Hand-over note: oil filter wrench for the garage trade

I spent the morning with a distributor who supplies small garages and home mechanics. They want a wrench that goes over the closed end of a spin-on oil filter and is turned by the user's own ratchet. Their customers now keep a drawer full of wrenches and still lack the right size. The distributor expects to take 50,000 a year.

What it has to do:

- Loosen filters with cans from 60 to 95 mm in diameter, with one tool and no loose parts to swap. It is for removal only, as new filters go on by hand.
- Take a 3/8 in square drive to ISO 1174 (size 10), with the usual sprung ball. It must not drop off the ratchet under its own weight, whichever way up it is held.
- Bear 40 N m at the drive without lasting bend. That is a 200 N pull on a 200 mm ratchet handle.
- Work where there is only 15 mm free around the side of the can.
- Grip within the last 30 mm of the can. Further up, brackets and hoses are often in the way.
- Stand no more than 45 mm high overall, without the ratchet. Many filters sit close above a crossmember.
- Weigh no more than 250 g, since it is often held overhead at arm's length.
- Not pierce the can. A torn can pours hot oil down the mechanic's sleeve.
- Live in a damp garage, covered in engine oil, without seizing or rusting.

The user has one hand on the ratchet and can spare a finger of the other to guide the tool.

**Design reasoning**

**Getting round the can in 15 mm**

The range asks each gripping point to move 17.5 mm radially, and everything beside the can must fit in a 15 mm ring. A fluted cup is the simplest wrench, but it fits one size. A strap wound on a bar fits all sizes, but between a 95 and a 60 mm can it has π × 35 = 110 mm to take up. On a 12 mm bar that is over two turns of 1.5 mm strap, a roll about 19 mm across, which is too thick for the ring.

So I use jaws that reach over the end of the can. Three of them centre themselves on it. Jaws that slide radially need guides out to 47.5 mm if they are to be held close to the load on the largest can. On the smallest can those guides stand 17.5 mm outside it. Swinging arms fold in with the can, so I pivot three arms on a 28 mm radius, behind the can's end. Their caps then stand about 12 mm outside the largest can and 13 mm outside the smallest.

**Turning the ratchet's torque into bite**

The arms must swing together, and they must press harder when the filter sticks. A central pinion does both: the ratchet turns it, it closes the arms, and once they stall on the can more torque means more grip. All of this lies in one layer, which keeps the height down.

The pinion's tooth count must divide by three so that three identical arms mesh in the same phase. At module 2.5, six teeth have a root radius of 4.9 mm, while the corners of the square hole reach 6.5 mm. Twelve teeth leave room for only ten on the arm's circle, a ratio of 0.83. Nine against 13 gives 1.44, and I take that.

Each mesh carries a third of 40 N m, or 13.3 N m. On the pinion's base radius of 10.2 mm that is 1.3 kN, and the arm receives 13.3 × 13/9 = 19 N m. I estimate that each jaw then presses with 1.15 kN on the largest can and 1.3 kN on the smallest. The drag on a 60 mm can is 13.3/0.030 = 444 N a jaw, so the cap needs a friction coefficient of 444/1,300 = 0.34. The 95 mm can needs about 0.25. Friction in the mechanism adds perhaps a fifth.

That is too much for an oily can. To hold at 0.2, each jaw would have to press with 2.2 kN, 1.7 times as much, and the arms decide whether that is possible.

**The neck of the arm**

Each arm is a flat sickle whose end is bent up into a leg. Push and drag together make 1.4 kN, acting 23.4 mm above the arm's middle plane. The neck where the bend starts is 11.7 mm wide and 4.76 mm thick, a section modulus of 44 mm³, so bending alone gives 740 MPa. With sideways bending and twist I estimate 950 MPa, still to be tested. C45 steel, hardened and tempered to about 44 HRC, yields near 1,250 MPa. That carries 40 N m, but not 1.7 times the jaw force. As it stands, an oily can must be wiped. If that is forgotten, the jaws slip at any pull, as press and drag rise together, and the hand can fly into the engine. Smooth caps would ride on the oil film, so the gripping faces have ribs to break it, 0.4 mm high and running along the can. They are raised, as grooves may squash further than the smallest can allows. Before release the caps must hold 40 N m on oiled 60 and 95 mm cans; ribs may wear sooner. Strip of 6 mm would help the neck, but adds 29 g over three arms and breaks the mass limit.

The inside bend radius is 7.2 mm, 1.5 times the thickness, because C45 cracks in a tighter bend. The legs lean in by 5 degrees, as I expect them to spring nearly upright at full torque.

The same 1.4 kN tips the arm with 33 N m. On an axle held at one end, with no second face to bear on, that would put 3,000 MPa into a 4.8 mm pin. So the arms run between two plates, which the tipping pries apart with an estimated 1.2 kN at each rivet. The plates are hardened C45, 2.66 mm thick. Three shoulder rivets are the axles and hold the plates 5.15 mm apart, leaving 0.39 mm of end play for the arms and 0.35 mm for the pinion's 4.8 mm toothed band.

Bare steel corners would cut into the can, so each leg wears a soft TPU cap. The steel edges behind the gripping corner and across the tip are rounded to 4 mm.

**Stops and drive**

Three teeth on each arm cover its 45 degrees of swing. Beyond them an uncut heel meets a pinion tooth when the jaws are open and the next arm when they are shut, so the mesh cannot run out.

The square hole is 9.65 mm across flats and 11.5 mm deep, with a recess for the ball 5.5 mm in. The hub stands 1.2 mm proud of the plate, so the ratchet seats on the hub and not on the frame.

**Making 50,000 and closing the sandwich**

That means 100,000 plates and 150,000 each of arms, rivets and caps, which pays for dies and moulds. The plates are pierced, blanked and coined, with all four holes punched at one station so that the centre distances hold. The arms are blanked with stock on their teeth, bent, and drilled and reamed at the pivot. The teeth are then shaved to size, and light mill passes round the tip's edges, along the leg and across its end. The pinion is turned, hobbed and broached; its 16.7 mm journals are smaller than the 17.25 mm root circle, so the hob runs out freely. Rivets are cold headed and caps injection moulded. Nothing is bought in.

Plates and arms are painted, the pinion is blackened and oiled, and the rivets are nickel plated. Assembly starts with the drive-side plate. The three rivets stand in it, the greased pinion goes in with its long journal down, and the greased arms drop over the rivets, all in the same tooth. The second plate follows, the six rivet ends are spun over, and the caps are pushed on last.

**Against the brief**

- Cans of 60 to 95 mm: met on size; empty, the jaws run from 53.8 to 96.6 mm. On the smallest can at full torque it is to be tested. There is 2.7 mm a jaw left at mid-cap, and I expect spring, play and squash to take about 2.55 mm, with the ribs pressed flat.
- 3/8 in drive: met, 9.65 mm across flats.
- Staying on the ratchet: to be tested. I estimate 7 N to pull it off, against a weight of 2.2 N.
- 40 N m: to be tested. The neck should begin to yield near 40 × 1,250/950 = 53 N m on the smallest can, so a long handle can bend it. The tooth flanks see an estimated 1,800 to 2,100 MPa of contact pressure at 40 N m, so they must bear over their whole width.
- 15 mm around the can: met, about 13 mm.
- Last 30 mm of the can: met; the caps reach 23.7 mm past the rivet heads.
- Height of 45 mm: met, 36.8 mm.
- Mass of 250 g: met, 224 g (arms 112, plates 85, pinion 19, rivets and caps 8).
- Not piercing the can: to be tested. The legs stand about 6 to 9 degrees off the can's tangent, so each cap bears near one corner, at an estimated 25 to 30 MPa, or 38 to 45 MPa on the ribs until they are pressed flat. The caps will wear. Once one is through, steel bears on the can, first with the edge across the tip, as the legs lean in. Left square, that edge could cut the can, so it is rounded too. Before release the test must also be passed on bare legs; if they tear a can, their 4 mm edges need a larger radius.
- Oil and damp: rust and seizing are to be tested. Oil on the can itself is the weak spot, and until the ribbed caps have held on it, it must be wiped off first.
- One tool, no loose parts, removal only: met. There is no closing spring, so a finger steadies the plates until the jaws touch.

design.py (build123d, millimetres) builds the pieces and their assembly, and ends with product, the parts list, where each made piece names the folder of its shop programs. Its other words: bodies: what moves as one, the first standing still; joins: how the copies of a body hold; joints: a tree, each at 0 in the pose drawn; holds_by: the pair that keeps a setting, or hand, or load; stops: copies that meet at the end of a range; couples: gears, screws, belts and cables; order: each copy with the way it comes from, and how far; show: about six seconds of the product at work; set: formed after fitting; yearly: how many are made in a year; spec: the ratings, loads, sizes and flows of such a product.

FILE: design.py
"""Three-jaw oil filter wrench of the 60 to 95 mm size, lying on its back with the legs up.

The jaws close from 97 to 54 mm, which leaves room for the arms to spring on the smallest can.
The caps are ribbed to break an oil film; until they have held on one, an oily can is wiped first.
"""
from math import acos, cos, degrees, pi, radians, tan

from build123d import *


# Cover plates
JAWS = 3
PIVOT_R = 28
FIRST_PIVOT = 90
PLATE_D = 52.5
PLATE_T = 2.66  # 12 gauge, hardened: the loaded legs pry the plates apart
EAR_R = 5
EAR_BLEND = 1.5
RIM_R = 1.4  # coined all round the outer face
EDGE_R = 0.8  # coined at the bore, and on the inner rim, where the arm's bend passes under
BORE_D = 17
RIVET_HOLE_D = 3.5
GAP = 5.15  # between the plates, with room for paint and for bow from the quench

# Gearing
MODULE = 2.5
PRESSURE_ANGLE = 25  # with the shift, keeps the pinion free of undercut
SHIFT = 0.2  # on the pinion
BACKLASH = 0.3  # off the sectors' teeth
PINION_TEETH = 9  # divisible by the jaws, so that all mesh in one phase
WHEEL_TEETH = 13
SECTOR_TEETH = 3  # the first is one with the arm and has only one flank
SECTOR_AT = 78.5  # the middle tooth, from the arm's length
PINION_FILLET = 0.8
SECTOR_FILLET = 1.25
TIP_FILLET = 0.4
RATIO = WHEEL_TEETH / PINION_TEETH

# Pinion
SQUARE = 9.65  # takes a 3/8 in square drive, ISO 1174 size 10
SQUARE_CORNER = 0.8
SQUARE_AT = 45
PILOT_D = 9.8  # leaves a trace in each flat
LEAD_IN_D = 12  # on the ratchet's side
JOURNAL_D = BORE_D - 0.3
HUB_L = 11.5  # the depth of an ISO 1174 square; the ratchet seats on the hub, clear of the plate
HUB_TOP = 5.1  # the filter-side face, from the middle of the band
HUB_SEAT = HUB_TOP - HUB_L
RECESS_AT = 5.5  # for the drive's ball, from the seat, ISO 1174
RECESS_D = 11.4
RECESS_W = 2  # its floor, between ramps of 45 degrees
BAND_W = 4.8
EDGE_BREAK = 0.3

# Jaw arms: x runs from the pivot to the leg, y toward the hollow side
ARM_T = 4.76  # 3/16 in
ARM_AT = 68.5  # from the radius through its pivot
PIVOT_D = 5
EYE_R = 4
LEG_X = 41  # the leg's inner face, at the bend
LEG_Y = 14.9
LEG_L = 18.1  # from the bend to the tip
TOE_IN = 5  # the legs spring nearly upright under the full torque
BEND_R = 7.2  # C45 cracks in a tighter bend
BEND_K = 0.43
NECK_W = 12
TIP_W = 13
TIP_CORNER = 2  # leads the cap on
CROWN_R = 4  # rounds the edge that presses the cap on the can, and the one across the tip
CROWN_W = 2.5
BARB_H = 0.4  # on the leg's idle edge, to keep the cap on
BARB_AT = 4  # from the cap's mouth
BARB_L = 4  # its ramp
BEND_X = LEG_X - BEND_R
BEND_ANGLE = 90 + TOE_IN
BEND_L = radians(BEND_ANGLE) * (BEND_R + BEND_K * ARM_T)
BACK = [(0, -EYE_R), (22, -1.1), (BEND_X, 4.6)]
HOLLOW = [(11.4, 13.5), (20.5, 11.6), (28, 13.6)]  # the concave edge, which clears the pinion
THROAT = (BEND_X, 16.3)
HEEL_R = 13.9  # meets a pinion tooth when open and the next arm when shut
HEEL_AT = 127
SWING = (-0.5, 44.8)  # from stop to stop

# Rivets
SHOULDER_D = PIVOT_D - 0.2
TENON_D = RIVET_HOLE_D  # swollen into its hole by riveting
HEAD_D = 5.4
HEAD_H = 1.3
HEAD_RIM = 0.5

# Caps
CAP_L = 13
CAP_W = 15.5
CAP_T = 7.4
CAP_BULGE = 0.2
CAP_END = 1.6
CAP_CORNER = 1
CAP_EDGE = 0.7
RIBS = 9  # on both broad faces, so that a cap fits either way round; they break the oil film
RIB_PITCH = 1.5
RIB_R = 0.5  # half sunk in the face
RIB_L = 11
CAP_STRETCH = 0.4  # the pocket's mouth is so much smaller than the leg
CAP_DRAFT = 0.5  # in the pocket
POCKET_L = CAP_L - CAP_END
MOUTH_X = BEND_X + BEND_L + LEG_L - POCKET_L  # where the cap's mouth lies on the flat blank

MID_Z = HEAD_H + PLATE_T + GAP / 2
# Timing: a gap of the pinion faces a sector's middle tooth when that points at the centre.
TOOTH_AT = (FIRST_PIVOT + 180 / PINION_TEETH + (180 - ARM_AT - SECTOR_AT) * RATIO) % (360 / PINION_TEETH)


def polar(radius, angle):
    return Vector(radius, 0).rotate(Axis.Z, angle)


def tip_radius(teeth, shift=0):
    return MODULE * (teeth / 2 + shift + 1)


def root_radius(teeth, shift=0):
    return MODULE * (teeth / 2 + shift - 1.25)


def tooth(teeth, shift=0, thinning=0, stock=0):
    """One involute tooth along +x, with radial flanks from the base circle to below the root."""
    pressure = radians(PRESSURE_ANGLE)
    base, tip = MODULE * teeth / 2 * cos(pressure), tip_radius(teeth, shift) + stock
    half = (pi / 2 + 2 * shift * tan(pressure) - thinning / MODULE) / teeth + tan(pressure) - pressure + stock / base
    rolls = [0, 0.7 * acos(base / tip), acos(base / tip)]
    with BuildSketch(mode=Mode.PRIVATE) as sketch:
        with BuildLine():
            flank = ThreePointArc([polar(base / cos(a), degrees(half - tan(a) + a)) for a in rolls])
            Line((0, 0), flank @ 0)
            mirror(about=Plane.XZ)
            RadiusArc(flank @ 1, ((flank @ 1).X, -(flank @ 1).Y), tip)
        make_face()
    return sketch.sketch


def at_radius(corners, radius):
    return [v for v in corners if abs(Vector(v).length - radius) < 0.01]


def plate_blank():
    with BuildSketch(mode=Mode.PRIVATE) as blank:
        Circle(PLATE_D / 2)
        with PolarLocations(PIVOT_R, JAWS):
            Circle(EAR_R)
        fillet(at_radius(blank.vertices(), PLATE_D / 2), EAR_BLEND)
        Circle(BORE_D / 2, mode=Mode.SUBTRACT)
    return blank.sketch


def make_plate():
    with BuildPart() as plate:
        extrude(plate_blank(), PLATE_T)
        fillet(plate.faces().sort_by(Axis.Z)[-1].outer_wire().edges(), RIM_R)
        inner, *_, outer = plate.faces().sort_by(Axis.Z)
        fillet(inner.outer_wire().edges() + outer.inner_wires()[0].edges(), EDGE_R)
        with PolarLocations(PIVOT_R, JAWS):
            Hole(RIVET_HOLE_D / 2)
    return plate.part


def make_pinion():
    root, ramp = root_radius(PINION_TEETH, SHIFT), (RECESS_D - PILOT_D) / 2
    with BuildPart() as pinion:
        with BuildSketch(Plane.XY.offset(HUB_SEAT)):
            Circle(JOURNAL_D / 2)
        extrude(amount=HUB_L)
        chamfer(pinion.edges().filter_by(GeomType.CIRCLE), EDGE_BREAK)
        with BuildSketch() as band:
            Circle(root)
            with PolarLocations(0, PINION_TEETH):
                add(tooth(PINION_TEETH, SHIFT))
            fillet(at_radius(band.vertices(), root), PINION_FILLET)
        extrude(amount=BAND_W / 2, both=True)
        with Locations(Location((0, 0, HUB_SEAT), (180, 0, 0))):
            CounterSinkHole(PILOT_D / 2, LEAD_IN_D / 2, counter_sink_angle=90)
        with BuildSketch(Plane.XZ):
            with Locations(((PILOT_D + ramp) / 2, HUB_SEAT + RECESS_AT)):
                Trapezoid(RECESS_W + 2 * ramp, ramp, 45, rotation=-90)
        revolve(axis=Axis.Z, mode=Mode.SUBTRACT)
        with BuildSketch():
            RectangleRounded(SQUARE, SQUARE, SQUARE_CORNER, rotation=SQUARE_AT - TOOTH_AT)
        extrude(amount=HUB_L, both=True, mode=Mode.SUBTRACT)
    return pinion.part


def arm_blank(stock=0):
    """The arm before its leg is bent up; as blanked, its teeth carry stock for shaving."""
    root, pitch = root_radius(WHEEL_TEETH) + stock, 360 / WHEEL_TEETH
    first = SECTOR_AT - pitch * (SECTOR_TEETH - 1) / 2
    last = first + pitch * (SECTOR_TEETH - 1)
    neck, barb, end = BEND_X + BEND_L, MOUTH_X + BARB_AT, MOUTH_X + POCKET_L
    idle, gripping = LEG_Y - TIP_W / 2, LEG_Y + TIP_W / 2
    with BuildSketch(mode=Mode.PRIVATE) as blank:
        with BuildLine():
            back = ThreePointArc(BACK)
            hollow = ThreePointArc(HOLLOW)
            throat = Line(hollow @ 1, THROAT)
            leg = Polyline((neck, LEG_Y - NECK_W / 2), (MOUTH_X, idle), (barb - BARB_H, idle), (barb, idle - BARB_H),
                           (barb + BARB_L, idle), (end, idle), (end, gripping), (MOUTH_X, gripping), (neck, LEG_Y + NECK_W / 2))
            TangentArc(back @ 1, leg @ 0, tangent=back % 1)
            TangentArc(throat @ 1, leg @ 1, tangent=throat % 1)
            Line(hollow @ 0, polar(root, first))
            RadiusArc(polar(root, first), polar(root, last), -root)
            heel = Line(polar(MODULE * WHEEL_TEETH / 2 + stock, last), polar(HEEL_R, HEEL_AT))
            Line(polar(root, last), heel @ 0)
            spine = Line(heel @ 1, polar(EYE_R, HEEL_AT + degrees(acos(EYE_R / HEEL_R))))
            RadiusArc(spine @ 1, back @ 0, -EYE_R)
        make_face()
        with PolarLocations(0, SECTOR_TEETH, first, pitch * SECTOR_TEETH):
            add(tooth(WHEEL_TEETH, thinning=BACKLASH, stock=stock))
        with Locations(hollow.arc_center):
            Circle(hollow.radius, mode=Mode.SUBTRACT)
        fillet([*at_radius(blank.vertices(), root), blank.vertices().sort_by_distance(heel @ 0.4)[0]], SECTOR_FILLET - stock)
        fillet(at_radius(blank.vertices(), tip_radius(WHEEL_TEETH) + stock), TIP_FILLET + stock)
        fillet(blank.vertices().group_by(Axis.X)[-1], TIP_CORNER)
    return blank.sketch


def bent(share):
    """Carries what lies that far into the bend from the flat blank round to its place."""
    axis = Vector(BEND_X, 0, ARM_T + BEND_R)
    return Pos(axis) * Rot(0, -share * BEND_ANGLE, 0) * Pos(-axis) * Pos(-share * BEND_L, 0, 0)


def tip_corners(thickness, width):
    """What the crown takes off the leg's gripping corner, and off the opposite one, so that a cap fits either way round."""
    with BuildSketch(mode=Mode.PRIVATE) as corner:
        with Locations((CROWN_R - thickness / 2, width / 2 - CROWN_W)):
            Rectangle(2 * CROWN_R, CROWN_R, align=(Align.MAX, Align.MIN))
            Circle(CROWN_R, mode=Mode.SUBTRACT)
    return corner.sketch + corner.sketch.rotate(Axis.Z, 180)


def make_arm():
    with BuildPart() as arm:
        extrude(arm_blank(), ARM_T, dir=(0, 0, 1))
        flat = arm.part
        cuts = [(Plane.YZ.offset(BEND_X + i / 6 * BEND_L), i / 6) for i in range(7)]
        split(bisect_by=cuts[0][0], keep=Keep.BOTTOM)
        loft([bent(share) * section(flat, plane, mode=Mode.PRIVATE) for plane, share in cuts])
        add(bent(1) * split(flat, cuts[-1][0], mode=Mode.PRIVATE))
        with BuildSketch(MOUTH):
            add(tip_corners(ARM_T, TIP_W))
        extrude(amount=CAP_L, mode=Mode.SUBTRACT)
        with BuildSketch(MOUTH * Rot(90, 0, 0)):  # the inner edge across the tip
            with Locations((CROWN_R - ARM_T / 2, POCKET_L - CROWN_W)):
                Rectangle(2 * CROWN_R, CROWN_R, align=(Align.MAX, Align.MIN))
                Circle(CROWN_R, mode=Mode.SUBTRACT)
        extrude(amount=TIP_W, both=True, mode=Mode.SUBTRACT)
        Hole(PIVOT_D / 2)
    return arm.part


def make_rivet():
    """As set: both tenons are spun over into domes."""
    grip = GAP / 2 + PLATE_T
    with BuildPart() as rivet:
        with BuildSketch(Plane.XZ):
            with BuildLine():
                side = Polyline((SHOULDER_D / 2, 0), (SHOULDER_D / 2, GAP / 2), (TENON_D / 2, GAP / 2),
                                (TENON_D / 2, grip), (HEAD_D / 2, grip), (HEAD_D / 2, grip + HEAD_RIM))
                TangentArc((0, grip + HEAD_H), side @ 1, tangent=(1, 0))
                Line((0, grip + HEAD_H), (0, 0))
                mirror(about=Plane.XZ)
            make_face()
        revolve(axis=Axis.Z)
    return rivet.part


def cap_pocket():
    thickness, width = ARM_T - CAP_STRETCH, TIP_W - CAP_STRETCH
    with BuildPart(mode=Mode.PRIVATE) as pocket:
        with BuildSketch():
            Rectangle(thickness, width)
            add(tip_corners(thickness, width), mode=Mode.SUBTRACT)
        extrude(amount=POCKET_L, taper=CAP_DRAFT)
    return pocket.part


def make_cap():
    with BuildPart() as cap:
        for z, bulge in ((0, 0), (CAP_L / 2, CAP_BULGE), (CAP_L, 0)):
            with BuildSketch(Plane.XY.offset(z)):
                RectangleRounded(CAP_T + bulge, CAP_W + 2 * bulge, CAP_CORNER)
        loft()
        fillet(cap.edges().group_by(Axis.Z)[-1], CAP_EDGE)
        with BuildSketch(Plane.XY.offset((CAP_L - RIB_L) / 2)):
            with GridLocations(CAP_T, RIB_PITCH, 2, RIBS):
                Circle(RIB_R)
        extrude(amount=RIB_L)
        add(cap_pocket(), mode=Mode.SUBTRACT)
    return cap.part


MOUTH = bent(1) * Pos(MOUTH_X, LEG_Y, ARM_T / 2) * Rot(0, 90, 0)  # the cap's place on the arm
PIVOTS = [Rot(0, 0, FIRST_PIVOT + i * 360 / JAWS) * Pos(PIVOT_R, 0, MID_Z) for i in range(JAWS)]
ARMS = [pivot * Rot(0, 0, ARM_AT) * Pos(0, 0, -ARM_T / 2) for pivot in PIVOTS]

if __name__ == "__main__":
    plate, pinion, arm, rivet, cap = make_plate(), make_pinion(), make_arm(), make_rivet(), make_cap()
    assembly = Compound(children=[
        Location((0, 0, MID_Z - GAP / 2), (180, 0, -FIRST_PIVOT)) * plate,  # Cover plate-1
        Location((0, 0, MID_Z + GAP / 2), (0, 0, FIRST_PIVOT)) * plate,  # Cover plate-2
        Location((0, 0, MID_Z), (0, 0, TOOTH_AT)) * pinion,  # Pinion-1
        *[place * arm for place in ARMS],  # Jaw arm
        *[place * rivet for place in PIVOTS],  # Shoulder rivet
        *[place * MOUTH * cap for place in ARMS],  # Jaw cap
    ])

jaws = range(1, JAWS + 1)
TORQUE = 40  # N m: 200 N on a ratchet handle of 200
DRIVE = [angle * RATIO for angle in SWING]
JAW_FORCE = 1400  # N: the push and drag of the smallest can on each jaw
JAW_FORCE_AT = 9  # from the arm's length
GRIP = (ARMS[0] * MOUTH * Pos(-ARM_T / 2, TIP_W / 2 - CROWN_W / 2, CAP_L / 2)).position
REACTION = polar(1, FIRST_PIVOT + ARM_AT + JAW_FORCE_AT)
product = {
    "name": "Three-jaw oil filter wrench",
    "yearly": 50000,
    "pieces": {
        "Cover plate": {"folder": "cover_plate", "material": "steel C45", "finish": "black paint"},
        "Pinion": {"folder": "pinion", "material": "steel C45", "finish": "blackened steel"},
        "Jaw arm": {"folder": "jaw_arm", "material": "steel C45", "finish": "black paint"},
        "Shoulder rivet": {"folder": "shoulder_rivet", "material": "cold-heading steel C10C", "finish": "nickel", "set": True},
        "Jaw cap": {"folder": "jaw_cap", "material": "TPU", "finish": "#e8362a plastic"},
    },
    "bodies": {"frame": ["Cover plate-1", "Cover plate-2"], "pinion": ["Pinion-1"],
               **{f"jaw {i}": [f"Jaw arm-{i}", f"Jaw cap-{i}"] for i in jaws}},
    "joins": [*[[f"Shoulder rivet-{i}", f"Cover plate-{k}", "stake"] for i in jaws for k in (1, 2)],
              *[[f"Jaw cap-{i}", f"Jaw arm-{i}", "press"] for i in jaws]],  # stretched over the leg's barb
    "joints": [{"name": "drive", "type": "hinge", "on": "frame", "moves": "pinion", "at": [0, 0, MID_Z], "axis": [0, 0, -1],
                "range": DRIVE, "holds_by": "hand"},
               *[{"name": f"swing {i}", "type": "hinge", "on": "frame", "moves": f"jaw {i}", "at": list(pivot.position),
                  "axis": [0, 0, 1], "range": SWING} for i, pivot in zip(jaws, PIVOTS)]],
    "couples": [{"follows": f"swing {i}", "drive": "drive", "ratio": 1 / RATIO, "between": [f"Jaw arm-{i}", "Pinion-1"]} for i in jaws],
    "stops": [{"joint": "drive", "at": DRIVE[0], "between": ["Pinion-1", "Jaw arm-1"]},  # all three arms stop at once
              {"joint": "drive", "at": DRIVE[1], "between": ["Jaw arm-1", "Jaw arm-2"]}],  # and so do the other two pairs
    "order": [{"put": ["Cover plate-1"]},
              {"put": [f"Shoulder rivet-{i}" for i in jaws], "from": [0, 0, 1], "travel": 15},
              {"put": ["Pinion-1"], "from": [0, 0, 1], "travel": 15},  # greased, long journal down
              {"put": [f"Jaw arm-{i}" for i in jaws], "from": [0, 0, 1], "travel": 15},  # teeth, eye and both faces greased
              {"put": ["Cover plate-2"], "from": [0, 0, 1], "travel": 35},  # then the six rivet ends are spun over
              *[{"put": [f"Jaw cap-{i}"], "from": list(Plane(arm * MOUTH).z_dir), "travel": 20} for i, arm in zip(jaws, ARMS)]],
    "show": [{"move": {"drive": DRIVE[1]}, "seconds": 2}, {"move": {"drive": 0}, "seconds": 1.5},
             {"move": {"drive": DRIVE[1] / 2}, "seconds": 1.5}, {"move": {"drive": 0}, "seconds": 1}],
    "spec": {"size": [None, None, 35], "grams": 230,
             "loads": [{"joint": "drive", "newton_metres": TORQUE},
                       {"on": "Jaw arm-1", "newtons": JAW_FORCE, "at": list(GRIP), "way": list(REACTION)}],
             "work": [{"drive": "drive", "by": "arm", "out": "swing 1", "travel": 40}]},  # through a ratchet, whose torque is among the loads
}
